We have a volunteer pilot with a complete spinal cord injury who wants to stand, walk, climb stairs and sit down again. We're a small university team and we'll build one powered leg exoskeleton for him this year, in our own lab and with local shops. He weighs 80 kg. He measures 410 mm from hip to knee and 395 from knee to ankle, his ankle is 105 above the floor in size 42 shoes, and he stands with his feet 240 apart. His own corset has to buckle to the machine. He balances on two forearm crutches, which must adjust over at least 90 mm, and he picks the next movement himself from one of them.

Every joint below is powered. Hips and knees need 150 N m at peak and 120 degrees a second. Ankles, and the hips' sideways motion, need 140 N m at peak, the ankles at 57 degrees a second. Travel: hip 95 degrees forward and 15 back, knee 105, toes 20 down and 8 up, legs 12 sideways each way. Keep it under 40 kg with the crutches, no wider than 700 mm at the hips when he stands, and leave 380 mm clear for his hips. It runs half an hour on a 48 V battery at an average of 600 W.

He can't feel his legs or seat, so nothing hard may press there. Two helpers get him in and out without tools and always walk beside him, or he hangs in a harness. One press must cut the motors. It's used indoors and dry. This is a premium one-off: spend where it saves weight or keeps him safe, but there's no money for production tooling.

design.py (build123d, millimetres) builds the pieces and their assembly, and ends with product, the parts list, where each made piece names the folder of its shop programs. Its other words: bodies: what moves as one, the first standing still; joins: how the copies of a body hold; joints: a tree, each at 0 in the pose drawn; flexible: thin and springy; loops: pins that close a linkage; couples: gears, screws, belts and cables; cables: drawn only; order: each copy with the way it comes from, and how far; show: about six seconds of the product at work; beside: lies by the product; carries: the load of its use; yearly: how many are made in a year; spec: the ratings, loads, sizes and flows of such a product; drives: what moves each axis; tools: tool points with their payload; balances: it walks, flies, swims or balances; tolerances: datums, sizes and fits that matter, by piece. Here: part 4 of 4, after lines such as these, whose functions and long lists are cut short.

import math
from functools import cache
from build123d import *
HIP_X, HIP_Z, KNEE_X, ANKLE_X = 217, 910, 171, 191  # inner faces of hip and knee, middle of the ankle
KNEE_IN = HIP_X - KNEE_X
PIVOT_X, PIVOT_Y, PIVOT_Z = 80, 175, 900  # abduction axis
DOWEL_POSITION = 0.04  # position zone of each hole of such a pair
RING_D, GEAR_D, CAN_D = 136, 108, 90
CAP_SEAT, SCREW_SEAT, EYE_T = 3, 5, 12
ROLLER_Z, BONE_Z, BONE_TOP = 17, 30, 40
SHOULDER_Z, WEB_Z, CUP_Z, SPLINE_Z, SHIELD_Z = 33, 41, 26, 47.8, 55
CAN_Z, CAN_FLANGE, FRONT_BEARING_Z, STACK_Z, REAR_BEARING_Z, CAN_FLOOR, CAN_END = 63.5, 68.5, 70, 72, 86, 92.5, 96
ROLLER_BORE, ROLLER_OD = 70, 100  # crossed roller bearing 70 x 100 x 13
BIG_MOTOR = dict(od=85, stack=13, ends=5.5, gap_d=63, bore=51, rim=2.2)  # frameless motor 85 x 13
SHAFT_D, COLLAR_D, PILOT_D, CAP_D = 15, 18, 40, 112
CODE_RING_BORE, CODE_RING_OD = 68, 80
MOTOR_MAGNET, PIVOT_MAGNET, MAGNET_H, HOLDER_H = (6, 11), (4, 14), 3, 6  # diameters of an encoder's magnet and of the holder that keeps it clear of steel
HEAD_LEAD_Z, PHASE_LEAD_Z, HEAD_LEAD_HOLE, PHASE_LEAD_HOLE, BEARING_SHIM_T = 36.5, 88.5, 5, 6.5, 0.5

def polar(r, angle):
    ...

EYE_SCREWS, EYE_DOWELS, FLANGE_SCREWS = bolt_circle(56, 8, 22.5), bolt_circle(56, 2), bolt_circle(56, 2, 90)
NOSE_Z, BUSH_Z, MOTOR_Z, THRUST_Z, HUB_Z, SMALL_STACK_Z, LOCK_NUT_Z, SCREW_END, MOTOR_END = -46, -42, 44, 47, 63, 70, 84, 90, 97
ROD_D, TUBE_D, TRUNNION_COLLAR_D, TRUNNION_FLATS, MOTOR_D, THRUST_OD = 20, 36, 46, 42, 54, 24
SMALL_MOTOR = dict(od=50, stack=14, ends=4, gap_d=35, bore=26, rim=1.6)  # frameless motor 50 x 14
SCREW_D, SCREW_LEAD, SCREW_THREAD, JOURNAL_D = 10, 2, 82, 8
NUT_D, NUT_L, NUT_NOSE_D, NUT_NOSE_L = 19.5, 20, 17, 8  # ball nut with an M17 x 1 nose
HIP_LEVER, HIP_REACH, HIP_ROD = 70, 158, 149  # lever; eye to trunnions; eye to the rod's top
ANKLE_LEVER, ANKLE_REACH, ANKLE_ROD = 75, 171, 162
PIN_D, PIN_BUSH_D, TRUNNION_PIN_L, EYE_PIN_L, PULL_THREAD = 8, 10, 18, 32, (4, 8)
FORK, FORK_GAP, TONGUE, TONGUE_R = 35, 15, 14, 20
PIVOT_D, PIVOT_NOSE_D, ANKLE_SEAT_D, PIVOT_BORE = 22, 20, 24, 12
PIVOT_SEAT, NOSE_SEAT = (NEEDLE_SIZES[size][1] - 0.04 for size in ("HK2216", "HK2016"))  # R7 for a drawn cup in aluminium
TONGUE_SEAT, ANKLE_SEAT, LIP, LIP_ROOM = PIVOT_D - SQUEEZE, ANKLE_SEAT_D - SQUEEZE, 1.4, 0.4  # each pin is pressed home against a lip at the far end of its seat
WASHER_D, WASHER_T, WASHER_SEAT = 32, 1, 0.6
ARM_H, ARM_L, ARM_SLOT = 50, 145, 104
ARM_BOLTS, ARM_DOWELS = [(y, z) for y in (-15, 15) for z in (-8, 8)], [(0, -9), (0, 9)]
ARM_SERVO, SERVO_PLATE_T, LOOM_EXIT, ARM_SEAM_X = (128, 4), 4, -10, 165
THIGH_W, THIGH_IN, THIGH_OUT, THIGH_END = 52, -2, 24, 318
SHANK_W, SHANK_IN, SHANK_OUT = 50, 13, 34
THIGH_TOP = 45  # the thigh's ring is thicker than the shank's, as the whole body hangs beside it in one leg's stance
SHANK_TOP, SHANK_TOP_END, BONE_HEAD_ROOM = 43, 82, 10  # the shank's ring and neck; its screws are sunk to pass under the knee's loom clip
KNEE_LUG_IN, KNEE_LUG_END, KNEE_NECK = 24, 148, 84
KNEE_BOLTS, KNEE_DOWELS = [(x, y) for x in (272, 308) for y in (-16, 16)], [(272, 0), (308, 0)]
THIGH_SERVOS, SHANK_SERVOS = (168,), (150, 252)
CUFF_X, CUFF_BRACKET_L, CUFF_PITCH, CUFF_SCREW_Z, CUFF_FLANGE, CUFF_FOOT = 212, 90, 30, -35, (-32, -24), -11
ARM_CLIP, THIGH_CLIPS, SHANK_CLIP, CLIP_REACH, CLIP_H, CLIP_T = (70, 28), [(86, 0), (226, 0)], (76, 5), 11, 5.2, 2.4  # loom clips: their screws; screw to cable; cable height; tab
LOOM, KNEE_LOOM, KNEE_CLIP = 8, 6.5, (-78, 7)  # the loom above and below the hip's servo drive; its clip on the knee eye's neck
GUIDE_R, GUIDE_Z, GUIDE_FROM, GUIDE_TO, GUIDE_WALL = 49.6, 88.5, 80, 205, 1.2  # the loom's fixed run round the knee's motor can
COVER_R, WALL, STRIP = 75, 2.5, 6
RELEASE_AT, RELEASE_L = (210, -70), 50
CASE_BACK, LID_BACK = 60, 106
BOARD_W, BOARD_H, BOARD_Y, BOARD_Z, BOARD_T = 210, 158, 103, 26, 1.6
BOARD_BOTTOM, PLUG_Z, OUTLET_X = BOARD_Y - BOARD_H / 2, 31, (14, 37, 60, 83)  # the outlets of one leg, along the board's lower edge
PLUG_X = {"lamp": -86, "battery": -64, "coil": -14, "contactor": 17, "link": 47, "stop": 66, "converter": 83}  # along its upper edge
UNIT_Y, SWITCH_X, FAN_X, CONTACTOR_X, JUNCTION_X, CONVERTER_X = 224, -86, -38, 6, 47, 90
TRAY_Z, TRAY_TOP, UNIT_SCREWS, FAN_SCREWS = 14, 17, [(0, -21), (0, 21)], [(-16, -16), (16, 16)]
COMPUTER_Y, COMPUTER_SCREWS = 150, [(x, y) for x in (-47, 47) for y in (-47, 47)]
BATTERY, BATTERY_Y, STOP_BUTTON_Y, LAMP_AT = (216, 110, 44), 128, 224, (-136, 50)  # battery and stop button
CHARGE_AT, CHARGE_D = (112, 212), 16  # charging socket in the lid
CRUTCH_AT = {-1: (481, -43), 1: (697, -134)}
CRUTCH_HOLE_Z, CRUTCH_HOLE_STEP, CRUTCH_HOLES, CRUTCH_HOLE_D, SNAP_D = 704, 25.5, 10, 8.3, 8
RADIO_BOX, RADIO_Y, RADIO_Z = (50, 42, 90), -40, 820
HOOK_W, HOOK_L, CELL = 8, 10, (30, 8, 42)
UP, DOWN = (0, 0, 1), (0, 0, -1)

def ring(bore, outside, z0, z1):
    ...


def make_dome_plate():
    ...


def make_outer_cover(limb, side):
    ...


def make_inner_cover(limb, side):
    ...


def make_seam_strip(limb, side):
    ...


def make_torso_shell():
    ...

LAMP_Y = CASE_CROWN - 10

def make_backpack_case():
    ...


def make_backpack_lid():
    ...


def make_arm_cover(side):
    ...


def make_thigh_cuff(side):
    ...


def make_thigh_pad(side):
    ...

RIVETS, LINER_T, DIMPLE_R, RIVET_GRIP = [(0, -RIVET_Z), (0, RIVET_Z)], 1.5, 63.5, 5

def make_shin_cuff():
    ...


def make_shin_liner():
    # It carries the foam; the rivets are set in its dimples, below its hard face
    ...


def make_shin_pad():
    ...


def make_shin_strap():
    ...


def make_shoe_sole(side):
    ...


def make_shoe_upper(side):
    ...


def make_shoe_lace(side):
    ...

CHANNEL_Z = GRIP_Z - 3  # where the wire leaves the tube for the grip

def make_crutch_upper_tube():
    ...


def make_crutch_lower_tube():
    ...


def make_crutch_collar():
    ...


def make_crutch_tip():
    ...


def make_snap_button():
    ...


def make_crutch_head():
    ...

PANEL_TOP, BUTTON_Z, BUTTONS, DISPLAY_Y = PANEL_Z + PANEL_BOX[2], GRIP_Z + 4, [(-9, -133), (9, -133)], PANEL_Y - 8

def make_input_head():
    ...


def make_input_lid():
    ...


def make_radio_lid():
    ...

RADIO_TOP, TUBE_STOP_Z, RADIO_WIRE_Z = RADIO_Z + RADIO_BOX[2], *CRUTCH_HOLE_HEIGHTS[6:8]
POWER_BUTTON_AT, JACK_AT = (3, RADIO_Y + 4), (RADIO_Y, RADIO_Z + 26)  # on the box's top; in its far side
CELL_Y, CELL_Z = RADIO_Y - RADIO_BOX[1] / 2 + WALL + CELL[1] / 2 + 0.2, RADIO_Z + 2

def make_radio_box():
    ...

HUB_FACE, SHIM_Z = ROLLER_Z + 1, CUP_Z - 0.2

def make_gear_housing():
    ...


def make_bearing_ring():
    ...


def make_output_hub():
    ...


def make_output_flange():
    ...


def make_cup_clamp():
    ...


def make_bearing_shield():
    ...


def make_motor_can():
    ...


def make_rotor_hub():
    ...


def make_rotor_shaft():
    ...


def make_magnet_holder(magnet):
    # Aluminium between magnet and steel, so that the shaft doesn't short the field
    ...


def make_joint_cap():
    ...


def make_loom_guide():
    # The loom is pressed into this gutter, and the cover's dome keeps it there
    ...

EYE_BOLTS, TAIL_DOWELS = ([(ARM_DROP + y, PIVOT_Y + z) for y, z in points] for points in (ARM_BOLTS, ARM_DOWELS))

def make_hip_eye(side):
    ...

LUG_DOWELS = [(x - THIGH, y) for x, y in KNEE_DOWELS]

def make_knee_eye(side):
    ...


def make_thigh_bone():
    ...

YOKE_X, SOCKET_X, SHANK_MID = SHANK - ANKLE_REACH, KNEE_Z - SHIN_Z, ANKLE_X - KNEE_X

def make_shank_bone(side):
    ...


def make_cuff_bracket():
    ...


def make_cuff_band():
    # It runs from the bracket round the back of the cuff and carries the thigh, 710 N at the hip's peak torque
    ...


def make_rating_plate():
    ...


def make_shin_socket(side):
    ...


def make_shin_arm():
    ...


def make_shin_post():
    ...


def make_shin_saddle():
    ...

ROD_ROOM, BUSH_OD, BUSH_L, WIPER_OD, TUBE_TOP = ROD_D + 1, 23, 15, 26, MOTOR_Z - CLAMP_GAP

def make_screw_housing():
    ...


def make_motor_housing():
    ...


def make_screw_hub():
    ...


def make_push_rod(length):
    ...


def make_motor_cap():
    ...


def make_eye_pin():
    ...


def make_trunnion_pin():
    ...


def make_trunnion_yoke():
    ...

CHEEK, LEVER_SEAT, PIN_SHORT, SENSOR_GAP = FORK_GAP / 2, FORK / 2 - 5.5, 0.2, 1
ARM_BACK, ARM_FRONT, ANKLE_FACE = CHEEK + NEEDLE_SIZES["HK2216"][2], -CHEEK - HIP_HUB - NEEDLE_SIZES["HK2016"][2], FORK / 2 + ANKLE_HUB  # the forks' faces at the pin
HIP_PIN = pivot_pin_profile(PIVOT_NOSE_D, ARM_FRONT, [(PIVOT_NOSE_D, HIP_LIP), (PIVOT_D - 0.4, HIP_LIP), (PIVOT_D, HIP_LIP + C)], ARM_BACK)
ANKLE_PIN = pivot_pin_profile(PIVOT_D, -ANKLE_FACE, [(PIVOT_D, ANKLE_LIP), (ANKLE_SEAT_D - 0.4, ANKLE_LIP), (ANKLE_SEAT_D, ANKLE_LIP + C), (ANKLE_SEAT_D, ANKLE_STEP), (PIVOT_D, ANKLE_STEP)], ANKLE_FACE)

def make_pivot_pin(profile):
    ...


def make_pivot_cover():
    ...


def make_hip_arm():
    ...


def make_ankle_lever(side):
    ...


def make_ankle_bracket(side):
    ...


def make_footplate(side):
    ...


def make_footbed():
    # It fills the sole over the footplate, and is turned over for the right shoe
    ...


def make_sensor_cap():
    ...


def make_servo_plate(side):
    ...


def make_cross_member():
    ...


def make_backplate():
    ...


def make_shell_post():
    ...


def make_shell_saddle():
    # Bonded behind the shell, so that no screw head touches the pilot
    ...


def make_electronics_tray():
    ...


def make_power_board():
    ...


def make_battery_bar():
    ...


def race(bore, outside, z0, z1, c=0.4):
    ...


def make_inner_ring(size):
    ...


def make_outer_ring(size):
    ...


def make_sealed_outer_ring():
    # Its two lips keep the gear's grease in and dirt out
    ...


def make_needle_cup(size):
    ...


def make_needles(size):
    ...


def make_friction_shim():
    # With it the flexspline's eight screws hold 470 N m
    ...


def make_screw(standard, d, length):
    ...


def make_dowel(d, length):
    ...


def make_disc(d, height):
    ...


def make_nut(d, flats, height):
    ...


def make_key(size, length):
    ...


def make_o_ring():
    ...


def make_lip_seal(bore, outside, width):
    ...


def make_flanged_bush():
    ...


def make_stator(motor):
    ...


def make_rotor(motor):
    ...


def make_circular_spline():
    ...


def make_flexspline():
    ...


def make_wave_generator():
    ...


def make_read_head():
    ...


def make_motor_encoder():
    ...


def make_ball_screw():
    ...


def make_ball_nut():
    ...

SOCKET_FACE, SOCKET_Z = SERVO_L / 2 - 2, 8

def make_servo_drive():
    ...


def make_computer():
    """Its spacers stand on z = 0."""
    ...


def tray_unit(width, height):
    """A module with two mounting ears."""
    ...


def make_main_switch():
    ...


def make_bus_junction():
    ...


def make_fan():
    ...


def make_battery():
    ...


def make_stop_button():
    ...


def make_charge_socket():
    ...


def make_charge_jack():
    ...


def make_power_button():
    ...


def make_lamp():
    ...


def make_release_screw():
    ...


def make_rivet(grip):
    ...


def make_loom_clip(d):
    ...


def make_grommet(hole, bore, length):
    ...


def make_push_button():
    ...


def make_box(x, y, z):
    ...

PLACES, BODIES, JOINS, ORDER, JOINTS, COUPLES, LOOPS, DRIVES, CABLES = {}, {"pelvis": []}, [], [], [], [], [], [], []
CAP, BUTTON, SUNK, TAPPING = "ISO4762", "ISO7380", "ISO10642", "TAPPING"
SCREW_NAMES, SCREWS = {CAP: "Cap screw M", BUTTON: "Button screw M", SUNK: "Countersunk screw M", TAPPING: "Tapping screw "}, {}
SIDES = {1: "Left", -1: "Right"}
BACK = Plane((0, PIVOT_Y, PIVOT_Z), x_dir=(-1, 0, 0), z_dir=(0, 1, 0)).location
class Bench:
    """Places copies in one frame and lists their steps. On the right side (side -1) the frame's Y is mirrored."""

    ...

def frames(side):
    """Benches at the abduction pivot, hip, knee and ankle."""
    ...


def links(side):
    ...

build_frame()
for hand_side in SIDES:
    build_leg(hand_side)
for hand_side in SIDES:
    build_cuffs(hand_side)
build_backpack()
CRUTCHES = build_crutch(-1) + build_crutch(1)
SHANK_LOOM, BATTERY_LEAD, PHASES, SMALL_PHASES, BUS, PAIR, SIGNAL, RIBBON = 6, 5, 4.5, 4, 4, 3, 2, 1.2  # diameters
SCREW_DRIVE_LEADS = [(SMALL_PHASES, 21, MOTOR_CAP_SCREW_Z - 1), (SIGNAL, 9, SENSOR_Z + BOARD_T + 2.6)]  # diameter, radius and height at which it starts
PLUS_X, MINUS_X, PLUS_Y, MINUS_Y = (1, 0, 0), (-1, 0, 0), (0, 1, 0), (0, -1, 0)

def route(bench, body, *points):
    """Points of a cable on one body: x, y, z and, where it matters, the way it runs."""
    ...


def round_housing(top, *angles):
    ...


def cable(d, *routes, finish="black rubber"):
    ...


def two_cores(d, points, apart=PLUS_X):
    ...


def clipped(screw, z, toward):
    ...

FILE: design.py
def wire_leg(side):
    (pivot, hip, knee, ankle), (arm, thigh, shank, foot), back = frames(side), links(side), Bench(BACK)
    inlet, outlet, level = ARM_SERVO[0] - SOCKET_FACE, ARM_SERVO[0] + SOCKET_FACE, FORK / 2 + SERVO_PLATE_T + SOCKET_Z
    splice = (28, 14, 32, PLUS_X)  # four power pairs and the bus enter the loom's sleeve
    for x in OUTLET_X:
        cable(PAIR, route(pivot, "pelvis", (x - PIVOT_X, -BOARD_BOTTOM - 6, PLUG_Z, PLUS_Y), (x - PIVOT_X, -6, PLUG_Z, PLUS_Y), (x - PIVOT_X + 18, 14, 32, PLUS_X), splice), finish="red rubber")
    across = [(10, 150, 52), (-70, 90, 52), (-90, 45, 46)] if side > 0 else [(72, 140, 52), (90, 45, 46)]
    cable(BUS, route(back, "pelvis", (JUNCTION_X - 10 * side, UNIT_Y - 16, 28, MINUS_Y), (JUNCTION_X - 12 * side, 178, 41), *across), route(pivot, "pelvis", (12, -6, 38, PLUS_Y), splice))
    cable(LOOM, route(pivot, "pelvis", splice), route(pivot, arm, *clipped(ARM_CLIP, level - SOCKET_Z, -1), (inlet, 17, level - 1, PLUS_X)))
    for (d, root, lead_z), lane, row in zip(SCREW_DRIVE_LEADS, (21, 26), (-9, -16)):
        height = -HIP_REACH - lead_z
        cable(d, route(pivot, f"{SIDES[side].lower()} abduction housing", (HIP_LEVER - root, height, 0, MINUS_X), (HIP_LEVER - 28, height, 0, MINUS_X), (30.5, height + 10, 8, (0, 0.8, 0.6))),
              route(pivot, "pelvis", (31, -205, lane, PLUS_Y), (31, -70, lane, PLUS_Y)), route(pivot, arm, (66, row, level, PLUS_X), (inlet, row, level, PLUS_X)))
    hip_sensor, ankle_sensor = (face - PIN_SHORT + SENSOR_GAP + 1.5 for face in (ARM_BACK, ANKLE_FACE))
    cable(SIGNAL, route(pivot, arm, (0, 4, hip_sensor, PLUS_Y), (0, 16, hip_sensor, PLUS_Y), (9, 25, hip_sensor, PLUS_X), (36, 13, 25), (64, -2, 25), (inlet, -3, level, PLUS_X)))

    near, far, z = THIGH_SERVOS[0] - SOCKET_FACE, THIGH_SERVOS[0] + SOCKET_FACE, THIGH_OUT + SOCKET_Z
    cable(LOOM, route(pivot, arm, (outlet, LOOM_EXIT, level, PLUS_X), (187, LOOM_EXIT, level - 26, DOWN), (187, LOOM_EXIT + 20, -42, DOWN)),  # the sag lets the hip stretch
          route(hip, thigh, (-44, 68, THIGH_TOP + 10, (-0.6, -1, 0)), *round_housing(THIGH_TOP, 165, 200, 235, 270, 305, 328), *clipped(THIGH_CLIPS[0], THIGH_TOP, -1), (near, -14.5, z, (1, 0, -0.7))))
    cable(PHASES, route(hip, thigh, (40, 0, PHASE_LEAD_Z, PLUS_X), (46, 0, PHASE_LEAD_Z, PLUS_X), (70, 2, 80), (90, 7, 62), (110, 9, 43), (near, 9, z, PLUS_X)), finish="orange rubber")
    cable(PAIR, route(hip, thigh, (43, 0, HEAD_LEAD_Z, PLUS_X), (55, 0, HEAD_LEAD_Z, PLUS_X), (64, 0, 42.5, (0.4, 0, 1)), (83, 10, 53), (104, 15, 47), (near, 15, z, PLUS_X)))
    cable(RIBBON, route(hip, thigh, (9, 0, CAN_END - 1.2, PLUS_X), (43, 0, CAN_END - 1.2, PLUS_X), (60, 5, 90), (82, 13, 75), (115, 20, 44), (near, 20, z, PLUS_X)))

    first, second, low = *SHANK_SERVOS, SHANK_OUT + SOCKET_Z
    near = first - SOCKET_FACE
    # At the knee the loom runs forward round the gear, turns up in a bight of R20 and comes back round the motor.
    # As the knee bends, the bight rolls 65 degrees inside the closed front of the cover, and the loom's length stays the same.
    neck = [(KNEE_CLIP[0] + CLIP_REACH, KNEE_CLIP[1] + y, KNEE_IN + THIGH_IN + CLIP_H, MINUS_Y) for y in (5, -5)]
    bight = (*polar(GEAR_D / 2 + 4.5, 295), (BONE_TOP + 10 + GUIDE_Z) / 2, (*polar(-0.15, 295), 1))
    gutter = [(*polar(GUIDE_R, angle), GUIDE_Z, (*polar(1, angle - 90), 0)) for angle in (272, 240, GUIDE_TO, 165, 120, GUIDE_FROM)]
    cable(KNEE_LOOM, route(hip, thigh, (far, 11, z - 1, PLUS_X), *clipped(THIGH_CLIPS[1], THIGH_OUT, 1), (274, 31, 26), (316, 32, 3, PLUS_X), (323, 32, 3, PLUS_X)),
          route(knee, thigh, *neck, *round_housing(BONE_TOP, 210, 245, 275)),
          route(knee, shank, bight, *gutter, (49, 33, 70), *clipped(SHANK_CLIP, SHANK_TOP, 1), (100, 15.5, 45.5), (near, 14.5, low, (1, 0, -0.15))))
    cable(PHASES, route(knee, shank, (40, 0, PHASE_LEAD_Z, PLUS_X), (46, 0, PHASE_LEAD_Z, PLUS_X), (68, -5, 79), (88, -9, 56), (near, -9, low, PLUS_X)), finish="orange rubber")
    cable(PAIR, route(knee, shank, (43, 0, HEAD_LEAD_Z, PLUS_X), (55, 0, HEAD_LEAD_Z, PLUS_X), (64, 0, 42.5, (0.4, 0, 1)), (83, -12, 51), (100, -15, 46), (near, -15, low, PLUS_X)))
    cable(RIBBON, route(knee, shank, (9, 0, CAN_END - 1.2, PLUS_X), (43, 0, CAN_END - 1.2, PLUS_X), (58, -7, 89), (76, -15, 72), (97, -20, 50), (near, -20, low, PLUS_X)))
    cable(SHANK_LOOM, route(knee, shank, (first + SOCKET_FACE, -14.5, low), (second - SOCKET_FACE, -14.5, low)))
    for (d, root, lead_z), lane, row in zip(SCREW_DRIVE_LEADS, (42, 48), (19, 10)):
        x = YOKE_X - lead_z
        cable(d, route(knee, f"{SIDES[side].lower()} ankle housing", (x, ANKLE_LEVER - root, SHANK_MID, MINUS_Y), (x, ANKLE_LEVER - 28, SHANK_MID, MINUS_Y)),
              route(knee, shank, (x + 9, 29.5, 32, (0.6, 0, 0.8)), (160, 29.5, lane, PLUS_X), (185, 28, lane), (second - SOCKET_FACE, row, low, PLUS_X)))
    cable(SIGNAL, route(ankle, foot, (0, -4, ankle_sensor, MINUS_Y), (0, -18, ankle_sensor, MINUS_Y)),
          route(knee, shank, (354, 23, SHANK_MID - 4, MINUS_X), (330, 28, SHANK_MID), (312, 28.5, 32), (301, 19, 41), (second + SOCKET_FACE, 14.5, low, MINUS_X)))


def wire_backpack():
    back, edge, under, over = Bench(BACK), BOARD_Y + BOARD_H / 2, UNIT_Y - 16, UNIT_Y + 16
    lay = lambda d, *points, finish="black rubber": cable(d, route(back, "pelvis", *points), finish=finish)
    twin = lambda d, *points, apart=PLUS_X: two_cores(d, route(back, "pelvis", *points), apart)
    plug = lambda name, shift=0: (PLUG_X[name] + shift, edge - 4, PLUG_Z, MINUS_Y)
    top = BATTERY_Y + BATTERY[1] / 2
    # The leads of battery and stop button run across the lid, so that it lifts far enough to unplug them
    lay(BATTERY_LEAD, (96, top, 83, PLUS_Y), (76, top + 21, 83, MINUS_X), (-10, top + 21, 83, MINUS_X), (-66, top + 12, 83), (SWITCH_X - 6, top + 8, 66, DOWN), (SWITCH_X - 8, under, 48, PLUS_Y), finish="red rubber")
    lay(BATTERY_LEAD, (SWITCH_X + 12, under, 24, (1, -0.7, 0)), plug("battery", 3.6), finish="red rubber")
    lay(BATTERY_LEAD, (96, top, 76, PLUS_Y), (76, top + 21, 76, MINUS_X), (-36, top + 21, 76, MINUS_X), (PLUG_X["battery"] - 3.6, top + 18, 52, DOWN), plug("battery", -3.6))
    for shift in (-3.6, 3.6):
        lay(BATTERY_LEAD, (PLUG_X["contactor"] + shift - 1, under, PLUG_Z, MINUS_Y), plug("contactor", shift), finish="red rubber")
    twin(1.6, (*CHARGE_AT, LID_BACK - 14, DOWN), (CHARGE_AT[0] - 3, CHARGE_AT[1] - 9, 72), (100, top, 68, MINUS_Y))
    twin(1.6, (CONTACTOR_X - 10, under, PLUG_Z, (-0.5, -1, 0)), plug("coil"))
    lay(SIGNAL, (JUNCTION_X, under, TRAY_TOP + 4, MINUS_Y), plug("link"))
    twin(SIGNAL, (CONVERTER_X - 8, under, 28, MINUS_Y), plug("converter"))
    twin(1.6, (JUNCTION_X, STOP_BUTTON_Y, LID_BACK - 34, DOWN), (52, 240, 60, PLUS_Y), (74, 254, 60, PLUS_X), (96, 234, 58, MINUS_Y), (72, 202, 42), plug("stop"), apart=(0.7, 0, 0.7))
    twin(RIBBON, (LAMP_AT[0], LAMP_Y - 15, LAMP_AT[1], MINUS_Y), (-122, 225, 45), (-100, 198, 38), plug("lamp"))
    twin(1.6, (CONVERTER_X - 14, UNIT_Y + 10, 20), (JUNCTION_X + 21, UNIT_Y + 10, 20), apart=PLUS_Y)
    twin(RIBBON, (CONVERTER_X - 8, over, 28, PLUS_Y), (CONVERTER_X - 18, over + 10, 28, MINUS_X), (FAN_X + 22, over + 12, 26, MINUS_X), (FAN_X + 12, UNIT_Y + 20, 22, MINUS_Y), apart=UP)
    sockets = COMPUTER_Y + 51
    twin(SIGNAL, (CONVERTER_X + 8, over, 26, PLUS_Y), (88, 256, 14), (55, 247, -6), (28, 222, -18), (24, sockets, -21, MINUS_Y), apart=(0.7, 0, -0.7))
    lay(BUS, (JUNCTION_X - 12, over, 22, PLUS_Y), (26, 257, 13, (-0.6, 0, -0.8)), (12, 243, -4), (-2, sockets, -21, MINUS_Y), finish="blue rubber")


def wire_crutch():
    crutch, inside, channel = Bench(Pos(*CRUTCH_AT[-1])), RADIO_BOX[1] / 2 - WALL, CHANNEL_Z
    cable(SIGNAL, route(crutch, "pelvis", (0, DISPLAY_Y + 16, PANEL_TOP - 6, PLUS_Y), (0, -128, channel, PLUS_Y), (0, -9, channel, PLUS_Y), (0, 0, channel - 9, DOWN), (0, 0, RADIO_WIRE_Z + 9, DOWN), (0, -9, RADIO_WIRE_Z, MINUS_Y),
        (0, -19, RADIO_WIRE_Z, MINUS_Y), (0, -26.5, RADIO_Z + WALL + 52, DOWN)))
    for x, y in BUTTONS:
        two_cores(RIBBON, route(crutch, "pelvis", (x, y - 3.5, BUTTON_Z - 12), (x, DISPLAY_Y + 16, PANEL_TOP - 6)))
    two_cores(RIBBON, route(crutch, "pelvis", (9, CELL_Y + CELL[1] / 2, CELL_Z + 6, PLUS_Y), (9, RADIO_Y + inside - 6, RADIO_Z + 42, PLUS_Y)))
    two_cores(RIBBON, route(crutch, "pelvis", (*POWER_BUTTON_AT, RADIO_TOP - 14, DOWN), (7, RADIO_Y + inside - 4, RADIO_Z + WALL + 52, DOWN)))
    two_cores(RIBBON, route(crutch, "pelvis", (13 - RADIO_BOX[0] / 2, *JACK_AT, PLUS_X), (-3, RADIO_Y + inside - 6, JACK_AT[1], PLUS_Y)), UP)


for hand_side in SIDES:
    wire_leg(hand_side)
wire_backpack()
wire_crutch()


def copies(piece, shape):
    return [place * shape for place in PLACES[piece]]


if __name__ == "__main__":
    assembly = Compound(children=[
        *copies("Cross member", make_cross_member()),  # Cross member
        *copies("Backplate", make_backplate()),  # Backplate
        *copies("Shell post", make_shell_post()),  # Shell post
        *copies("Hip arm", make_hip_arm()),  # Hip arm
        *copies("Thigh bone", make_thigh_bone()),  # Thigh bone
        *copies("Cuff bracket", make_cuff_bracket()),  # Cuff bracket
        *copies("Cuff band", make_cuff_band()),  # Cuff band
        *copies("Shin arm", make_shin_arm()),  # Shin arm
        *copies("Shin post", make_shin_post()),  # Shin post
        *copies("Shin saddle", make_shin_saddle()),  # Shin saddle
        *copies("Gear housing", make_gear_housing()),  # Gear housing
        *copies("Bearing ring", make_bearing_ring()),  # Bearing ring
        *copies("Output hub", make_output_hub()),  # Output hub
        *copies("Output flange", make_output_flange()),  # Output flange
        *copies("Cup clamp", make_cup_clamp()),  # Cup clamp

        *copies("Bearing shield", make_bearing_shield()),  # Bearing shield
        *copies("Motor can", make_motor_can()),  # Motor can
        *copies("Rotor hub", make_rotor_hub()),  # Rotor hub
        *copies("Screw housing", make_screw_housing()),  # Screw housing
        *copies("Motor housing", make_motor_housing()),  # Motor housing
        *copies("Screw hub", make_screw_hub()),  # Screw hub
        *copies("Motor magnet holder", make_magnet_holder(MOTOR_MAGNET)),  # Motor magnet holder
        *copies("Pivot magnet holder", make_magnet_holder(PIVOT_MAGNET)),  # Pivot magnet holder
        *copies("Trunnion yoke", make_trunnion_yoke()),  # Trunnion yoke
        *copies("Left hip eye", make_hip_eye(1)),  # Left hip eye
        *copies("Right hip eye", make_hip_eye(-1)),  # Right hip eye
        *copies("Left knee eye", make_knee_eye(1)),  # Left knee eye
        *copies("Right knee eye", make_knee_eye(-1)),  # Right knee eye
        *copies("Left shank bone", make_shank_bone(1)),  # Left shank bone
        *copies("Right shank bone", make_shank_bone(-1)),  # Right shank bone
        *copies("Left ankle lever", make_ankle_lever(1)),  # Left ankle lever
        *copies("Right ankle lever", make_ankle_lever(-1)),  # Right ankle lever
        *copies("Left ankle bracket", make_ankle_bracket(1)),  # Left ankle bracket
        *copies("Right ankle bracket", make_ankle_bracket(-1)),  # Right ankle bracket
        *copies("Left shin socket", make_shin_socket(1)),  # Left shin socket
        *copies("Right shin socket", make_shin_socket(-1)),  # Right shin socket
        *copies("Hip push rod", make_push_rod(HIP_ROD)),  # Hip push rod
        *copies("Ankle push rod", make_push_rod(ANKLE_ROD)),  # Ankle push rod
        *copies("Rotor shaft", make_rotor_shaft()),  # Rotor shaft
        *copies("Hip pivot pin", make_pivot_pin(HIP_PIN)),  # Hip pivot pin
        *copies("Ankle pivot pin", make_pivot_pin(ANKLE_PIN)),  # Ankle pivot pin
        *copies("Eye pin", make_eye_pin()),  # Eye pin
        *copies("Trunnion pin", make_trunnion_pin()),  # Trunnion pin
        *copies("Joint cap", make_joint_cap()),  # Joint cap
        *copies("Pivot cover", make_pivot_cover()),  # Pivot cover
        *copies("Battery bar", make_battery_bar()),  # Battery bar
        *copies("Rating plate", make_rating_plate()),  # Rating plate
        *copies("Dome plate", make_dome_plate()),  # Dome plate
        *copies("Left servo plate", make_servo_plate(1)),  # Left servo plate
        *copies("Right servo plate", make_servo_plate(-1)),  # Right servo plate
        *copies("Left footplate", make_footplate(1)),  # Left footplate
        *copies("Right footplate", make_footplate(-1)),  # Right footplate
        *copies("Left outer thigh cover", make_outer_cover("thigh", 1)),  # Left outer thigh cover
        *copies("Right outer thigh cover", make_outer_cover("thigh", -1)),  # Right outer thigh cover
        *copies("Left inner thigh cover", make_inner_cover("thigh", 1)),  # Left inner thigh cover
        *copies("Right inner thigh cover", make_inner_cover("thigh", -1)),  # Right inner thigh cover
        *copies("Left thigh seam strip", make_seam_strip("thigh", 1)),  # Left thigh seam strip
        *copies("Right thigh seam strip", make_seam_strip("thigh", -1)),  # Right thigh seam strip
        *copies("Left outer shank cover", make_outer_cover("shank", 1)),  # Left outer shank cover
        *copies("Right outer shank cover", make_outer_cover("shank", -1)),  # Right outer shank cover
        *copies("Left inner shank cover", make_inner_cover("shank", 1)),  # Left inner shank cover
        *copies("Right inner shank cover", make_inner_cover("shank", -1)),  # Right inner shank cover
        *copies("Left shank seam strip", make_seam_strip("shank", 1)),  # Left shank seam strip
        *copies("Right shank seam strip", make_seam_strip("shank", -1)),  # Right shank seam strip
        *copies("Left arm cover", make_arm_cover(1)),  # Left arm cover
        *copies("Right arm cover", make_arm_cover(-1)),  # Right arm cover
        *copies("Left thigh cuff", make_thigh_cuff(1)),  # Left thigh cuff
        *copies("Right thigh cuff", make_thigh_cuff(-1)),  # Right thigh cuff
        *copies("Left thigh pad", make_thigh_pad(1)),  # Left thigh pad
        *copies("Right thigh pad", make_thigh_pad(-1)),  # Right thigh pad
        *copies("Torso shell", make_torso_shell()),  # Torso shell
        *copies("Backpack case", make_backpack_case()),  # Backpack case
        *copies("Backpack lid", make_backpack_lid()),  # Backpack lid
        *copies("Shell saddle", make_shell_saddle()),  # Shell saddle
        *copies("Electronics tray", make_electronics_tray()),  # Electronics tray
        *copies("Motor cap", make_motor_cap()),  # Motor cap
        *copies("Sensor cap", make_sensor_cap()),  # Sensor cap
        *copies("Loom guide", make_loom_guide()),  # Loom guide
        *copies("Shin cuff", make_shin_cuff()),  # Shin cuff
        *copies("Shin liner", make_shin_liner()),  # Shin liner
        *copies("Crutch collar", make_crutch_collar()),  # Crutch collar
        *copies("Crutch head", make_crutch_head()),  # Crutch head
        *copies("Input head", make_input_head()),  # Input head
        *copies("Input lid", make_input_lid()),  # Input lid
        *copies("Radio box", make_radio_box()),  # Radio box
        *copies("Radio lid", make_radio_lid()),  # Radio lid
        *copies("Footbed", make_footbed()),  # Footbed
        *copies("Shin pad", make_shin_pad()),  # Shin pad
        *copies("Shin strap", make_shin_strap()),  # Shin strap
        *copies("Crutch upper tube", make_crutch_upper_tube()),  # Crutch upper tube
        *copies("Crutch lower tube", make_crutch_lower_tube()),  # Crutch lower tube
        *copies("Power board", make_power_board()),  # Power board
        *copies("Circular spline", make_circular_spline()),  # Circular spline
        *copies("Flexspline", make_flexspline()),  # Flexspline
        *copies("Wave generator", make_wave_generator()),  # Wave generator
        *copies("Joint stator", make_stator(BIG_MOTOR)),  # Joint stator
        *copies("Joint rotor", make_rotor(BIG_MOTOR)),  # Joint rotor
        *copies("Screw stator", make_stator(SMALL_MOTOR)),  # Screw stator
        *copies("Screw rotor", make_rotor(SMALL_MOTOR)),  # Screw rotor
        *copies("Roller bearing inner ring", make_inner_ring("roller")),  # Roller bearing inner ring
        *copies("Thrust bearing inner ring", make_inner_ring("728")),  # Thrust bearing inner ring
        *copies("Front bearing inner ring", make_inner_ring("6902")),  # Front bearing inner ring
        *copies("Rear bearing inner ring", make_inner_ring("6802")),  # Rear bearing inner ring
        *copies("Roller bearing outer ring", make_sealed_outer_ring()),  # Roller bearing outer ring
        *copies("Thrust bearing outer ring", make_outer_ring("728")),  # Thrust bearing outer ring
        *copies("Front bearing outer ring", make_outer_ring("6902")),  # Front bearing outer ring
        *copies("Rear bearing outer ring", make_outer_ring("6802")),  # Rear bearing outer ring
        *copies("Ball screw", make_ball_screw()),  # Ball screw
        *copies("Ball nut", make_ball_nut()),  # Ball nut
        *copies("Encoder ring", race(CODE_RING_BORE, CODE_RING_OD, 0, 2, 0.3)),  # Encoder ring
        *copies("Read head", make_read_head()),  # Read head
        *copies("Motor encoder", make_motor_encoder()),  # Motor encoder
        *copies("Pivot encoder", make_disc(8, 3)),  # Pivot encoder
        *copies("Motor magnet", make_disc(MOTOR_MAGNET[0], MAGNET_H)),  # Motor magnet
        *copies("Pivot magnet", make_disc(PIVOT_MAGNET[0], MAGNET_H)),  # Pivot magnet
        *copies("Output dowel", make_dowel(6, 18)),  # Output dowel
        *copies("Arm dowel", make_dowel(8, 22)),  # Arm dowel
        *copies("Knee dowel", make_dowel(8, 28)),  # Knee dowel
        *copies("Tube stop pin", make_dowel(PIN_D, 14)),  # Tube stop pin
        *copies("Stop pin", make_dowel(8, 22)),  # Stop pin
        *copies("Lever stop pin", make_dowel(6, 32)),  # Lever stop pin
        *copies("Pivot bearing cup", make_needle_cup("HK2210")),  # Pivot bearing cup
        *copies("Pivot bearing needles", make_needles("HK2210")),  # Pivot bearing needles
        *copies("Hip back bearing cup", make_needle_cup("HK2216")),  # Hip back bearing cup
        *copies("Hip back bearing needles", make_needles("HK2216")),  # Hip back bearing needles
        *copies("Hip front bearing cup", make_needle_cup("HK2016")),  # Hip front bearing cup
        *copies("Hip front bearing needles", make_needles("HK2016")),  # Hip front bearing needles
        *copies("Thrust washer", race(PIVOT_D + LIP_ROOM, WASHER_D, 0, WASHER_T, 0.2)),  # Thrust washer
        *copies("Friction shim", make_friction_shim()),  # Friction shim
        *copies("Bearing shim", ring(21, 23.8, 0, BEARING_SHIM_T)),  # Bearing shim
        *copies("O-ring", make_o_ring()),  # O-ring
        *copies("Screw lock nut", make_nut(8, 13, 4)),  # Screw lock nut
        *copies("Insert M4", ring(4, 5, -8, 0)),  # Insert M4
        *copies("Insert M6", ring(6, 7, -8, 0)),  # Insert M6
        *copies("Shaft seal", make_lip_seal(SHAFT_D, 24, 5)),  # Shaft seal
        *copies("Rod wiper", make_lip_seal(ROD_D, WIPER_OD, 4)),  # Rod wiper
        *copies("Shaft key", make_key(4, 10)),  # Shaft key
        *copies("Screw key", make_key(2, 10)),  # Screw key
        *copies("End washer", ring(3.2, 15, 0, 1.2)),  # End washer
        *copies("Rod bush", race(ROD_D, BUSH_OD, 0, BUSH_L)),  # Rod bush
        *copies("Eye bush", race(PIN_D, PIN_BUSH_D, 0, 12, 0.3)),  # Eye bush
        *copies("Trunnion bush", make_flanged_bush()),  # Trunnion bush
        *copies("Servo drive", make_servo_drive()),  # Servo drive
        *copies("Computer", make_computer()),  # Computer
        *copies("Main switch", make_main_switch()),  # Main switch
        *copies("Contactor", tray_unit(28, 30)),  # Contactor
        *copies("Bus junction", make_bus_junction()),  # Bus junction
        *copies("Logic converter", tray_unit(28, 16)),  # Logic converter
        *copies("Fan", make_fan()),  # Fan
        *copies("Battery", make_battery()),  # Battery
        *copies("Stop button", make_stop_button()),  # Stop button
        *copies("Stop button nut", make_nut(16, 19, 4)),  # Stop button nut
        *copies("Charge socket", make_charge_socket()),  # Charge socket
        *copies("Charge socket nut", make_nut(CHARGE_D, 19, 3)),  # Charge socket nut
        *copies("Status lamp", make_lamp()),  # Status lamp
        *copies("Lamp nut", make_nut(8, 13, 4)),  # Lamp nut
        *copies("Release screw", make_release_screw()),  # Release screw
        *copies("Cuff rivet", make_rivet(RIVET_GRIP)),  # Cuff rivet
        *copies("Rivet washer", ring(4.3, 13, 0, 1)),  # Rivet washer
        *copies("Left shoe sole", make_shoe_sole(1)),  # Left shoe sole
        *copies("Left shoe upper", make_shoe_upper(1)),  # Left shoe upper
        *copies("Left shoe lace", make_shoe_lace(1)),  # Left shoe lace
        *copies("Right shoe sole", make_shoe_sole(-1)),  # Right shoe sole
        *copies("Right shoe upper", make_shoe_upper(-1)),  # Right shoe upper
        *copies("Right shoe lace", make_shoe_lace(-1)),  # Right shoe lace
        *copies("Crutch tip", make_crutch_tip()),  # Crutch tip
        *copies("Snap button", make_snap_button()),  # Snap button
        *copies("Radio cell", make_box(30, 8, 42)),  # Radio cell
        *copies("Radio board", make_box(26, 6, 52)),  # Radio board
        *copies("Display", make_box(27, 32, 4)),  # Display
        *copies("Confirm button", make_push_button()),  # Confirm button
        *copies("Select button", make_push_button()),  # Select button
        *copies("Power button", make_power_button()),  # Power button
        *copies("Charge jack", make_charge_jack()),  # Charge jack
        *copies("Loom clip", make_loom_clip(LOOM)),  # Loom clip
        *copies("Knee loom clip", make_loom_clip(KNEE_LOOM)),  # Knee loom clip
        *copies("Encoder grommet", make_grommet(HEAD_LEAD_HOLE, 3, 7.5)),  # Encoder grommet
        *copies("Phase grommet", make_grommet(PHASE_LEAD_HOLE, 4.5, 4)),  # Phase grommet
        *copies("Wire grommet", make_grommet(CRUTCH_HOLE_D, 3, 8.5)),  # Wire grommet
        *copies("Button screw M3x6", make_screw(*SCREWS["Button screw M3x6"])),  # Button screw M3x6
        *copies("Button screw M3x8", make_screw(*SCREWS["Button screw M3x8"])),  # Button screw M3x8
        *copies("Button screw M4x10", make_screw(*SCREWS["Button screw M4x10"])),  # Button screw M4x10
        *copies("Button screw M4x20", make_screw(*SCREWS["Button screw M4x20"])),  # Button screw M4x20
        *copies("Button screw M5x16", make_screw(*SCREWS["Button screw M5x16"])),  # Button screw M5x16
        *copies("Cap screw M2.5x6", make_screw(*SCREWS["Cap screw M2.5x6"])),  # Cap screw M2.5x6
        *copies("Cap screw M3x16", make_screw(*SCREWS["Cap screw M3x16"])),  # Cap screw M3x16
        *copies("Cap screw M3x6", make_screw(*SCREWS["Cap screw M3x6"])),  # Cap screw M3x6
        *copies("Cap screw M3x8", make_screw(*SCREWS["Cap screw M3x8"])),  # Cap screw M3x8
        *copies("Cap screw M4x12", make_screw(*SCREWS["Cap screw M4x12"])),  # Cap screw M4x12
        *copies("Cap screw M4x16", make_screw(*SCREWS["Cap screw M4x16"])),  # Cap screw M4x16
        *copies("Cap screw M4x20", make_screw(*SCREWS["Cap screw M4x20"])),  # Cap screw M4x20
        *copies("Cap screw M4x30", make_screw(*SCREWS["Cap screw M4x30"])),  # Cap screw M4x30
        *copies("Cap screw M4x35", make_screw(*SCREWS["Cap screw M4x35"])),  # Cap screw M4x35
        *copies("Cap screw M4x50", make_screw(*SCREWS["Cap screw M4x50"])),  # Cap screw M4x50
        *copies("Cap screw M4x55", make_screw(*SCREWS["Cap screw M4x55"])),  # Cap screw M4x55
        *copies("Cap screw M5x16", make_screw(*SCREWS["Cap screw M5x16"])),  # Cap screw M5x16
        *copies("Cap screw M5x20", make_screw(*SCREWS["Cap screw M5x20"])),  # Cap screw M5x20
        *copies("Cap screw M5x25", make_screw(*SCREWS["Cap screw M5x25"])),  # Cap screw M5x25
        *copies("Cap screw M6x20", make_screw(*SCREWS["Cap screw M6x20"])),  # Cap screw M6x20
        *copies("Cap screw M6x35", make_screw(*SCREWS["Cap screw M6x35"])),  # Cap screw M6x35
        *copies("Cap screw M6x60", make_screw(*SCREWS["Cap screw M6x60"])),  # Cap screw M6x60
        *copies("Cap screw M8x25", make_screw(*SCREWS["Cap screw M8x25"])),  # Cap screw M8x25
        *copies("Countersunk screw M3x10", make_screw(*SCREWS["Countersunk screw M3x10"])),  # Countersunk screw M3x10
        *copies("Countersunk screw M3x30", make_screw(*SCREWS["Countersunk screw M3x30"])),  # Countersunk screw M3x30
        *copies("Countersunk screw M4x12", make_screw(*SCREWS["Countersunk screw M4x12"])),  # Countersunk screw M4x12
        *copies("Countersunk screw M5x20", make_screw(*SCREWS["Countersunk screw M5x20"])),  # Countersunk screw M5x20
        *copies("Countersunk screw M6x25", make_screw(*SCREWS["Countersunk screw M6x25"])),  # Countersunk screw M6x25
        *copies("Tapping screw 2.2x6.5", make_screw(*SCREWS["Tapping screw 2.2x6.5"])),  # Tapping screw 2.2x6.5
        *copies("Tapping screw 2.9x16", make_screw(*SCREWS["Tapping screw 2.9x16"])),  # Tapping screw 2.9x16
        *copies("Tapping screw 2.9x9.5", make_screw(*SCREWS["Tapping screw 2.9x9.5"])),  # Tapping screw 2.9x9.5
    ])


ALLOY, SHEET, STEEL, RACE_STEEL, NYLON = "aluminium 7075-T6", "aluminium 5052-H32", "alloy steel 42CrMo4", "case-hardening steel 16MnCr5", "PA12"
BRIGHT, BLUE, PETROL, GRAPHITE = "aluminium", "#1f86d4 paint", "#062a33 paint", "#454442 plastic"
REDUCER = "strain wave reducer, cup component set 25, 100 to 1, 67 N m"
JOINT_MOTOR, SCREW_MOTOR = "frameless brushless motor kit 85 x 13, bore 51, 48 V, 1.4 N m, 410 W", "frameless brushless motor kit 50 x 14, bore 26, 48 V, 0.42 N m, 180 W"
ROLLER_BEARING, THRUST_BEARING = "crossed roller bearing 70 x 100 x 13, split outer ring, lip seals on both sides (UU), 27.7 kN", "angular contact ball bearing 8 x 24 x 8"
NEEDLE_BEARING = "drawn cup needle bearing HK2210, 22 x 28 x 10, 10.5 kN static"
HIP_BACK_BEARING, HIP_FRONT_BEARING = "drawn cup needle bearing HK2216, 22 x 28 x 16, 21.2 kN static", "drawn cup needle bearing HK2016, 20 x 26 x 16, 19.6 kN static"
BALL_SCREW = "ball screw and nut 10 x 2, thread 82 long, nut with M17x1 nose, 2.4 kN"


def made(name, material, finish):
    return {"folder": name.lower().replace(" ", "_"), "material": material, "finish": finish}


def bought(name, material, finish, grams, *threads):
    return {"bought": name, "material": material, "finish": finish, "grams": grams, **({"threads": threads} if threads else {})}


def thread(male, d, pitch, z0, z1):
    return {"male": male, "d": d, "pitch": pitch, "from": [0, 0, z0], "to": [0, 0, z1]}


def dowelled(face, register, places):
    """A piece's dowel holes are reamed in one set-up, and gauged from its seating face and its register."""
    return {"general": "ISO 2768-mK", "datums": [face, register], "features": [{"at": [round(v, 3) for v in at], "size": "H7", "position": DOWEL_POSITION} for at in places]}


def dowelled_eye(tail_places):
    z = (SCREW_SEAT + EYE_T) / 2
    return dowelled([0, ROLLER_BORE / 2, EYE_T], [0, PILOT_D / 2, z], [(x, y, z) for x, y in EYE_DOWELS] + tail_places)


def pose(seconds, left, right):
    """Abduction, hip, knee and ankle of each leg."""
    return {"move": {f"{hand} {joint}": angle for hand, angles in (("left", left), ("right", right)) for joint, angle in zip(("abduction", "hip", "knee", "ankle"), angles)}, "seconds": seconds}


STAND, SWING, HEEL_STRIKE, PUSH_OFF, STAIR, SIDE_STEP = (0, 0, 0, 0), (2, 35, 62, -6), (0, 24, 6, 0), (0, -16, 12, 0), (0, 80, 92, 12), (13, 6, 12, 0)

product = {
    "name": "Project MARCH IVc lower limb exoskeleton",
    "yearly": 1,
    "pieces": {
        "Cross member": made("Cross member", ALLOY, BRIGHT),
        "Backplate": made("Backplate", ALLOY, BRIGHT),
        "Shell post": made("Shell post", ALLOY, BRIGHT),
        "Hip arm": made("Hip arm", ALLOY, BRIGHT),
        "Thigh bone": made("Thigh bone", ALLOY, BRIGHT),
        "Cuff bracket": made("Cuff bracket", ALLOY, BRIGHT),
        "Cuff band": made("Cuff band", ALLOY, BRIGHT),
        "Shin arm": made("Shin arm", ALLOY, BRIGHT),
        "Shin post": made("Shin post", ALLOY, BRIGHT),
        "Shin saddle": made("Shin saddle", ALLOY, BRIGHT),
        "Gear housing": made("Gear housing", ALLOY, BRIGHT),
        "Bearing ring": made("Bearing ring", ALLOY, BRIGHT),
        "Output hub": made("Output hub", ALLOY, BRIGHT),
        "Output flange": made("Output flange", ALLOY, BRIGHT),
        "Cup clamp": made("Cup clamp", ALLOY, BRIGHT),
        "Bearing shield": made("Bearing shield", ALLOY, BRIGHT),
        "Motor can": made("Motor can", ALLOY, BRIGHT),
        "Rotor hub": made("Rotor hub", ALLOY, BRIGHT),
        "Screw housing": made("Screw housing", ALLOY, BRIGHT),
        "Motor housing": made("Motor housing", ALLOY, BRIGHT),
        "Screw hub": made("Screw hub", ALLOY, BRIGHT),
        "Motor magnet holder": made("Motor magnet holder", ALLOY, BRIGHT),
        "Pivot magnet holder": made("Pivot magnet holder", ALLOY, BRIGHT),
        "Trunnion yoke": made("Trunnion yoke", ALLOY, BRIGHT),
        "Left hip eye": made("Left hip eye", ALLOY, BRIGHT),
        "Right hip eye": made("Right hip eye", ALLOY, BRIGHT),
        "Left knee eye": made("Left knee eye", ALLOY, BRIGHT),
        "Right knee eye": made("Right knee eye", ALLOY, BRIGHT),
        "Left shank bone": made("Left shank bone", ALLOY, BRIGHT),
        "Right shank bone": made("Right shank bone", ALLOY, BRIGHT),
        "Left ankle lever": made("Left ankle lever", ALLOY, BRIGHT),
        "Right ankle lever": made("Right ankle lever", ALLOY, BRIGHT),
        "Left ankle bracket": made("Left ankle bracket", ALLOY, BRIGHT),
        "Right ankle bracket": made("Right ankle bracket", ALLOY, BRIGHT),
        "Left shin socket": made("Left shin socket", ALLOY, BRIGHT),
        "Right shin socket": made("Right shin socket", ALLOY, BRIGHT),
        "Hip push rod": made("Hip push rod", ALLOY, BRIGHT),
        "Ankle push rod": made("Ankle push rod", ALLOY, BRIGHT),
        "Rotor shaft": made("Rotor shaft", STEEL, "ground steel"),
        "Hip pivot pin": made("Hip pivot pin", RACE_STEEL, "ground steel"),
        "Ankle pivot pin": made("Ankle pivot pin", RACE_STEEL, "ground steel"),
        "Eye pin": made("Eye pin", STEEL, "ground steel"),
        "Trunnion pin": made("Trunnion pin", STEEL, "ground steel"),
        "Joint cap": made("Joint cap", SHEET, BRIGHT),
        "Pivot cover": made("Pivot cover", SHEET, BRIGHT),
        "Battery bar": made("Battery bar", SHEET, BRIGHT),
        "Rating plate": made("Rating plate", SHEET, BRIGHT),
        "Dome plate": made("Dome plate", SHEET, BRIGHT),
        "Left servo plate": made("Left servo plate", SHEET, PETROL),
        "Right servo plate": made("Right servo plate", SHEET, PETROL),
        "Left footplate": made("Left footplate", "titanium grade 2", "titanium"),
        "Right footplate": made("Right footplate", "titanium grade 2", "titanium"),
        "Left outer thigh cover": made("Left outer thigh cover", NYLON, BLUE),
        "Right outer thigh cover": made("Right outer thigh cover", NYLON, BLUE),
        "Left inner thigh cover": made("Left inner thigh cover", NYLON, PETROL),
        "Right inner thigh cover": made("Right inner thigh cover", NYLON, PETROL),
        "Left thigh seam strip": made("Left thigh seam strip", NYLON, "white plastic"),
        "Right thigh seam strip": made("Right thigh seam strip", NYLON, "white plastic"),
        "Left outer shank cover": made("Left outer shank cover", NYLON, BLUE),
        "Right outer shank cover": made("Right outer shank cover", NYLON, BLUE),
        "Left inner shank cover": made("Left inner shank cover", NYLON, PETROL),
        "Right inner shank cover": made("Right inner shank cover", NYLON, PETROL),
        "Left shank seam strip": made("Left shank seam strip", NYLON, "white plastic"),
        "Right shank seam strip": made("Right shank seam strip", NYLON, "white plastic"),
        "Left arm cover": made("Left arm cover", NYLON, PETROL),
        "Right arm cover": made("Right arm cover", NYLON, PETROL),
        "Left thigh cuff": {**made("Left thigh cuff", NYLON, PETROL), "inside": "#66645f paint"},
        "Right thigh cuff": {**made("Right thigh cuff", NYLON, PETROL), "inside": "#66645f paint"},
        "Left thigh pad": made("Left thigh pad", "felt", "#66645f felt"),
        "Right thigh pad": made("Right thigh pad", "felt", "#66645f felt"),
        "Torso shell": made("Torso shell", "ABS", "#7d7c79 plastic"),
        "Backpack case": made("Backpack case", NYLON, PETROL),
        "Backpack lid": made("Backpack lid", NYLON, BLUE),
        "Shell saddle": made("Shell saddle", NYLON, GRAPHITE),
        "Electronics tray": made("Electronics tray", NYLON, GRAPHITE),
        "Motor cap": made("Motor cap", NYLON, GRAPHITE),
        "Sensor cap": made("Sensor cap", NYLON, GRAPHITE),
        "Loom guide": made("Loom guide", NYLON, GRAPHITE),
        "Shin cuff": made("Shin cuff", NYLON, GRAPHITE),
        "Shin liner": made("Shin liner", NYLON, "#9a9892 plastic"),
        "Crutch collar": made("Crutch collar", NYLON, GRAPHITE),
        "Crutch head": made("Crutch head", NYLON, GRAPHITE),
        "Input head": made("Input head", NYLON, GRAPHITE),
        "Input lid": made("Input lid", NYLON, GRAPHITE),
        "Radio box": made("Radio box", NYLON, "#626262 plastic"),
        "Radio lid": made("Radio lid", NYLON, "#626262 plastic"),
        "Footbed": made("Footbed", "foam", "#58595b foam"),
        "Shin pad": made("Shin pad", "foam", "#77756f foam"),
        "Shin strap": made("Shin strap", "fabric", "#33322f fabric"),
        "Crutch upper tube": made("Crutch upper tube", "aluminium 6061-T6", "#3c3b39 paint"),
        "Crutch lower tube": made("Crutch lower tube", "aluminium 6061-T6", "#3c3b39 paint"),
        "Power board": made("Power board", "FR4", "white plastic"),
        "Circular spline": bought(REDUCER, "cast iron", "grey steel", 210),
        "Flexspline": bought(REDUCER, "alloy steel", "bright steel", 84),
        "Wave generator": bought(REDUCER, "bearing steel", "bright steel", 126),
        "Joint stator": bought(JOINT_MOTOR, "laminated silicon steel and copper", "copper", 334),
        "Joint rotor": bought(JOINT_MOTOR, "steel ring with neodymium magnets", "nickel", 120),
        "Screw stator": bought(SCREW_MOTOR, "laminated silicon steel and copper", "copper", 113),
        "Screw rotor": bought(SCREW_MOTOR, "steel ring with neodymium magnets", "nickel", 49),
        "Roller bearing inner ring": bought(ROLLER_BEARING, "bearing steel", "ground steel", 150),
        "Thrust bearing inner ring": bought(THRUST_BEARING, "bearing steel", "ground steel", 6),
        "Front bearing inner ring": {"bought": "BEARING 6902"},
        "Rear bearing inner ring": {"bought": "BEARING 6802"},
        "Roller bearing outer ring": bought(ROLLER_BEARING, "bearing steel", "ground steel", 200),
        "Thrust bearing outer ring": bought(THRUST_BEARING, "bearing steel", "ground steel", 11),
        "Front bearing outer ring": {"bought": "BEARING 6902"},
        "Rear bearing outer ring": {"bought": "BEARING 6802"},
        "Ball screw": bought(BALL_SCREW, "bearing steel", "bright steel", 62, thread(True, JOURNAL_D, 1, LOCK_NUT_Z - 2, SCREW_END)),
        "Ball nut": bought(BALL_SCREW, "bearing steel", "grey steel", 40, thread(True, NUT_NOSE_D, 1, -NUT_NOSE_L, 0)),
        "Encoder ring": bought("magnetic code ring 80 x 68 x 2 for a 17 bit absolute encoder", "stainless steel", "black rubber", 18),
        "Read head": bought("absolute magnetic encoder read head, 17 bit, BiSS, 5 V, conformally coated", "FR4", "green plastic", 5),
        "Motor encoder": bought("on-axis magnetic motor encoder module, 12 bit, 5 V", "FR4", "green plastic", 4),
        "Pivot encoder": bought("miniature absolute magnetic encoder 8 x 3, 12 bit, 5 V", "aluminium", "aluminium", 1),
        "Motor magnet": {"bought": "MAGNET 6x3"},  # both magnets are magnetised across their diameter
        "Pivot magnet": {"bought": "MAGNET 4x3"},
        "Output dowel": {"bought": "ISO2338 6x18"},
        "Arm dowel": {"bought": "ISO2338 8x22"},
        "Knee dowel": {"bought": "ISO2338 8x28"},
        "Tube stop pin": {"bought": "ISO2338 8x14"},
        "Stop pin": bought("hardened dowel pin ISO 8734 8 x 22, m6, 58 HRC", "hardened steel", "ground steel", 8.6),
        "Lever stop pin": bought("hardened dowel pin ISO 8734 6 x 32, m6, 58 HRC", "hardened steel", "ground steel", 7.1),
        "Pivot bearing cup": bought(NEEDLE_BEARING, "case-hardened sheet steel", "bright steel", 7.5),
        "Pivot bearing needles": bought(NEEDLE_BEARING, "bearing steel", "bright steel", 5.5),
        "Hip back bearing cup": bought(HIP_BACK_BEARING, "case-hardened sheet steel", "bright steel", 11.5),
        "Hip back bearing needles": bought(HIP_BACK_BEARING, "bearing steel", "bright steel", 10.5),
        "Hip front bearing cup": bought(HIP_FRONT_BEARING, "case-hardened sheet steel", "bright steel", 10.7),
        "Hip front bearing needles": bought(HIP_FRONT_BEARING, "bearing steel", "bright steel", 9.5),
        "Thrust washer": bought("bronze thrust washer 22.4 x 32 x 1", "phosphor bronze", "bronze", 3.5),
        "Friction shim": bought("diamond-coated friction shim 20.2 x 40 x 0.2, eight holes", "nickel-plated spring steel", "grey steel", 1.3),
        "Bearing shim": bought("shim ring 21 x 23.8 x 0.5, from a set in steps of 0.025", "spring steel", "blackened steel", 0.4),
        "O-ring": {"bought": "ORING 85x1.5"},
        "Screw lock nut": {"bought": "ISO4035 M8x1"},
        "Insert M4": {"bought": "INSERT M4x8"},
        "Insert M6": {"bought": "INSERT M6x8"},
        "Shaft seal": bought("rotary shaft seal 15 x 24 x 5, type A, nbr", "rubber", "black rubber", 3),
        "Rod wiper": bought("rod wiper seal 20 x 26 x 4, nbr", "rubber", "black rubber", 2),
        "Shaft key": bought("parallel key DIN6885 A 4 x 4 x 10, steel C45", "steel C45", "steel", 1.1),
        "Screw key": bought("parallel key DIN6885 A 2 x 2 x 10, steel C45", "steel C45", "steel", 0.3),
        "End washer": bought("large washer 3.2 x 15 x 1.2", "steel", "zinc steel", 1.6),
        "Rod bush": bought("wrapped composite bush 20 x 23 x 15", "mild steel strip with sintered bronze and PTFE lining", "tin-plated steel", 11.4),
        "Eye bush": bought("wrapped composite bush 8 x 10 x 12", "mild steel strip with sintered bronze and PTFE lining", "tin-plated steel", 2.5),
        "Trunnion bush": bought("flanged composite bush 8 x 10 x 7.5, flange 15", "mild steel strip with sintered bronze and PTFE lining", "tin-plated steel", 2.3),
        "Servo drive": bought("EtherCAT servo drive module 60 V, 15 A, 30 A peak, two encoder inputs", "aluminium and FR4", "#d9d9d4 plastic", 80),
        "Computer": bought("single board computer 102 x 102 with heat sink and WLAN, 12 V 25 W", "FR4 and aluminium", "#2b4a36 plastic", 230),
        "Main switch": bought("rotary battery switch 60 V 40 A with shaft and knob", "PA6", "grey plastic", 70),
        "Contactor": bought("DC contactor 60 V 50 A, coil 48 V", "PA6", "#f0a020 plastic", 60),
        "Bus junction": bought("EtherCAT junction module with a 5 V serial port, 12 V 2 W", "FR4", "green plastic", 25),
        "Logic converter": bought("DC-DC converter module 48 V to 12 V, 60 W", "aluminium", "black plastic", 45),
        "Fan": bought("cooling fan 40 x 40 x 10, 12 V 1 W", "pbt, glass-filled", "black plastic", 17),
        "Battery": bought("lithium-ion battery pack 13S2P, 48 V 8 Ah, with protection board, thermistor, XT60 socket and a separate 4 A charging lead", "lithium cells in PVC sleeve", "#27408b plastic", 1950),
        "Stop button": bought("emergency stop button 16 mm, 30 mm head, twist release, 2 NC", "PA6", "red plastic", 16, thread(True, 16, 1, -10, 0)),
        "Stop button nut": bought("hex lock nut M16x1, 19 across flats", "PA6", "grey plastic", 1.5, thread(False, 16, 1, 0, 4)),
        "Charge socket": bought("panel socket GX16, 2 pins, keyed, 125 V 7 A", "zinc", "nickel", 9, thread(True, CHARGE_D, 1, -9, 0)),
        "Charge socket nut": bought("panel nut M16x1, 19 across flats, 3 high", "brass", "nickel", 2.7, thread(False, CHARGE_D, 1, 0, 3)),
        "Status lamp": bought("LED pilot lamp 8 mm, green, 48 V", "PC", "#35e02c plastic", 4, thread(True, 8, 0.75, -16, 0)),
        "Lamp nut": bought("panel nut M8x0.75, 13 across flats, 4 high", "brass", "nickel", 3.2, thread(False, 8, 0.75, 0, 4)),
        "Release screw": bought("thumb screw M8x50 with a fluted knob 17 x 22", "steel", "#0f3f5c plastic", 26, thread(True, 8, 1.25, -RELEASE_L, 16 - RELEASE_L)),
        "Cuff rivet": {"bought": "RIVET 4x5", "finish": "blackened steel"},
        "Rivet washer": bought("rivet washer 4.3 x 13 x 1", "aluminium", "aluminium", 0.3),
        "Left shoe sole": bought("sneaker cup sole, size 42, left", "EVA", "#eceae2 plastic", 150),
        "Left shoe upper": bought("lasted sneaker upper, size 42, left", "leather", "#58595b leather", 120),
        "Left shoe lace": bought("flat shoe lace 1200, left", "fabric", "white fabric", 5),
        "Right shoe sole": bought("sneaker cup sole, size 42, right", "EVA", "#eceae2 plastic", 150),
        "Right shoe upper": bought("lasted sneaker upper, size 42, right", "leather", "#58595b leather", 120),
        "Right shoe lace": bought("flat shoe lace 1200, right", "fabric", "white fabric", 5),
        "Crutch tip": bought("crutch tip for 26 mm tube", "rubber", "#3a3937 rubber", 55),
        "Snap button": {**bought("tube snap button 8 mm, single, for 26 mm tube", "spring steel", "zinc steel", 7), "flexible": True},
        "Radio cell": bought("lithium pouch cell 803040, 3.7 V, 1 Ah, with protection board and thermistor", "foil", "aluminium", 20),
        "Radio board": bought("ESP32 radio module with cell charger, 3.7 V", "FR4", "green plastic", 9),
        "Display": bought("OLED display module 27 x 32, 3.3 V", "glass", "#8fb4c4 plastic", 5),
        "Confirm button": bought("panel push button 7 mm, momentary, red", "PA6", "red plastic", 2),
        "Select button": bought("panel push button 7 mm, momentary, grey", "PA6", "grey plastic", 2),
        "Power button": bought("panel push switch 7 mm, latching, 30 V 0.5 A", "PA6", "grey plastic", 2),
        "Charge jack": bought("DC panel socket 5.5 x 2.1 for an 8 mm hole, 5 V 1 A", "PA6", "black plastic", 2),
        "Loom clip": bought("nylon cable clamp, P-clip for an 8 mm loom, 10 wide", "PA6", "black plastic", 1),
        "Knee loom clip": bought("nylon cable clamp, P-clip for a 6.5 mm loom, 10 wide", "PA6", "black plastic", 1),
        "Encoder grommet": bought("push-in rubber grommet for a 5 mm hole, bore 3", "rubber", "black rubber", 0.2),
        "Phase grommet": bought("push-in rubber grommet for a 6.5 mm hole, bore 4.5", "rubber", "black rubber", 0.2),
        "Wire grommet": bought("push-in rubber grommet for an 8.3 mm hole, bore 3", "rubber", "black rubber", 0.5),
        **{name: {"bought": f"{standard} {'M' * (standard != TAPPING)}{d}x{length}"} for name, (standard, d, length) in SCREWS.items()},
    },
    "bodies": BODIES,
    "joins": JOINS,
    "joints": JOINTS,
    "loops": LOOPS,
    "couples": COUPLES,
    "drives": DRIVES,
    # Battery rail: 13S pack, 48 V, 40 A peak; 6 mm2 leads through the main switch to the power board and its 40 A fuse. It is charged in place, with 54.6 V and 4 A, through the socket in the lid and its own protection board.
    # Motor rail: 48 V, 40 A peak, behind the contactor; eight switched outlets with 10 A time-lag fuses, one 0.75 mm2 PTFE pair to each servo drive in the leg's loom.
    # Logic rail: 12 V, 5 A, from the logic converter; it feeds the computer, the fan, the bus junction and, through the bus cables, the servo drives' logic.
    # Hip and knee motors (15 A peak): the servo drive on the thigh bone and the upper one on the shank bone, by the orange phase cable.
    # Abduction and ankle motors (8 A peak): the servo drive on the hip arm and the lower one on the shank bone, by the black phase cable.
    # Encoders, 5 V: each joint's motor encoder and its read head or pivot encoder go to the two inputs of its servo drive, each by a lead of its own. There are no brakes.
    # Bus: computer, junction, and one EtherCAT chain down each loom; the power board's controller, on a 9 V regulator of its own, reports by a serial lead.
    # Stop button: behind the 3 A fuse, its normally closed contact feeds the contactor's coil, the precharge resistor and the status lamp, so pressing it, or a broken wire, cuts the motor rail.
    # Braking: the pack takes the current; if it is full or cut off, the board's chopper switches 4.5 ohms across the motor rail at 57.7 V, under the drives' 60 V.
    # With the stop loop open or dead the chopper stays on, fed by the rail itself: the motors then work on the resistors through the drives' diodes, which slows the legs as they fold.
    # It doesn't hold them, so the pilot walks between two helpers or in a harness.
    # Crutch: a 3.7 V cell feeds the radio board, which reads the two buttons and drives the display. The button on the box switches it off; the jack feeds its charger with 5 V.
    "cables": CABLES,
    "order": ORDER,
    "tolerances": {
        "Output hub": dowelled([0, (ROLLER_BORE + CODE_RING_OD) / 4, BONE_Z], [0, ROLLER_BORE / 2, CUP_Z], [(x, y, (HUB_FACE + CUP_Z) / 2) for x, y in EYE_DOWELS]),
        "Thigh bone": dowelled([CUFF_X, 0, THIGH_IN], [0, GEAR_D / 2, (BONE_Z + BONE_TOP) / 2], [(x, y, (THIGH_IN + THIGH_OUT) / 2) for x, y in KNEE_DOWELS]),
        "Hip arm": dowelled([ARM_L, 0, 0], [0, PIVOT_SEAT / 2, (CHEEK + ARM_BACK) / 2], [(ARM_L - PIN_D, y, z) for y, z in ARM_DOWELS]),
        **{f"{hand} hip eye": dowelled_eye([(x, side * y, EYE_T) for x, y in TAIL_DOWELS]) for side, hand in SIDES.items()},
        **{f"{hand} knee eye": dowelled_eye([(x, y, KNEE_LUG_IN + PIN_D) for x, y in LUG_DOWELS]) for hand in SIDES.values()},
    },
    "show": [pose(0.7, SWING, STAND), pose(0.6, HEEL_STRIKE, PUSH_OFF), pose(0.7, STAND, SWING), pose(0.6, PUSH_OFF, HEEL_STRIKE), pose(1.2, STAIR, STAND),
             pose(1.0, SIDE_STEP, STAND), pose(0.7, STAND, SIDE_STEP), pose(0.6, STAND, STAND)],
    "balances": True,
    "beside": CRUTCHES,
    "carries": [{"on": ["Left footplate-1", "Right footplate-1"], "newtons": 800}],  # a pilot of 80 kg
    "tools": [{"on": "Torso shell-1", "at": [0, 0, HIP_Z + 100], "payload_kg": 80}],
    "spec": {"grams": 34000,
             "volts": 48, "watts": 600, "run_hours": 0.5,
             "loads": [{"joint": drive["joint"], "newton_metres": drive["peak"]} for drive in DRIVES]},
}
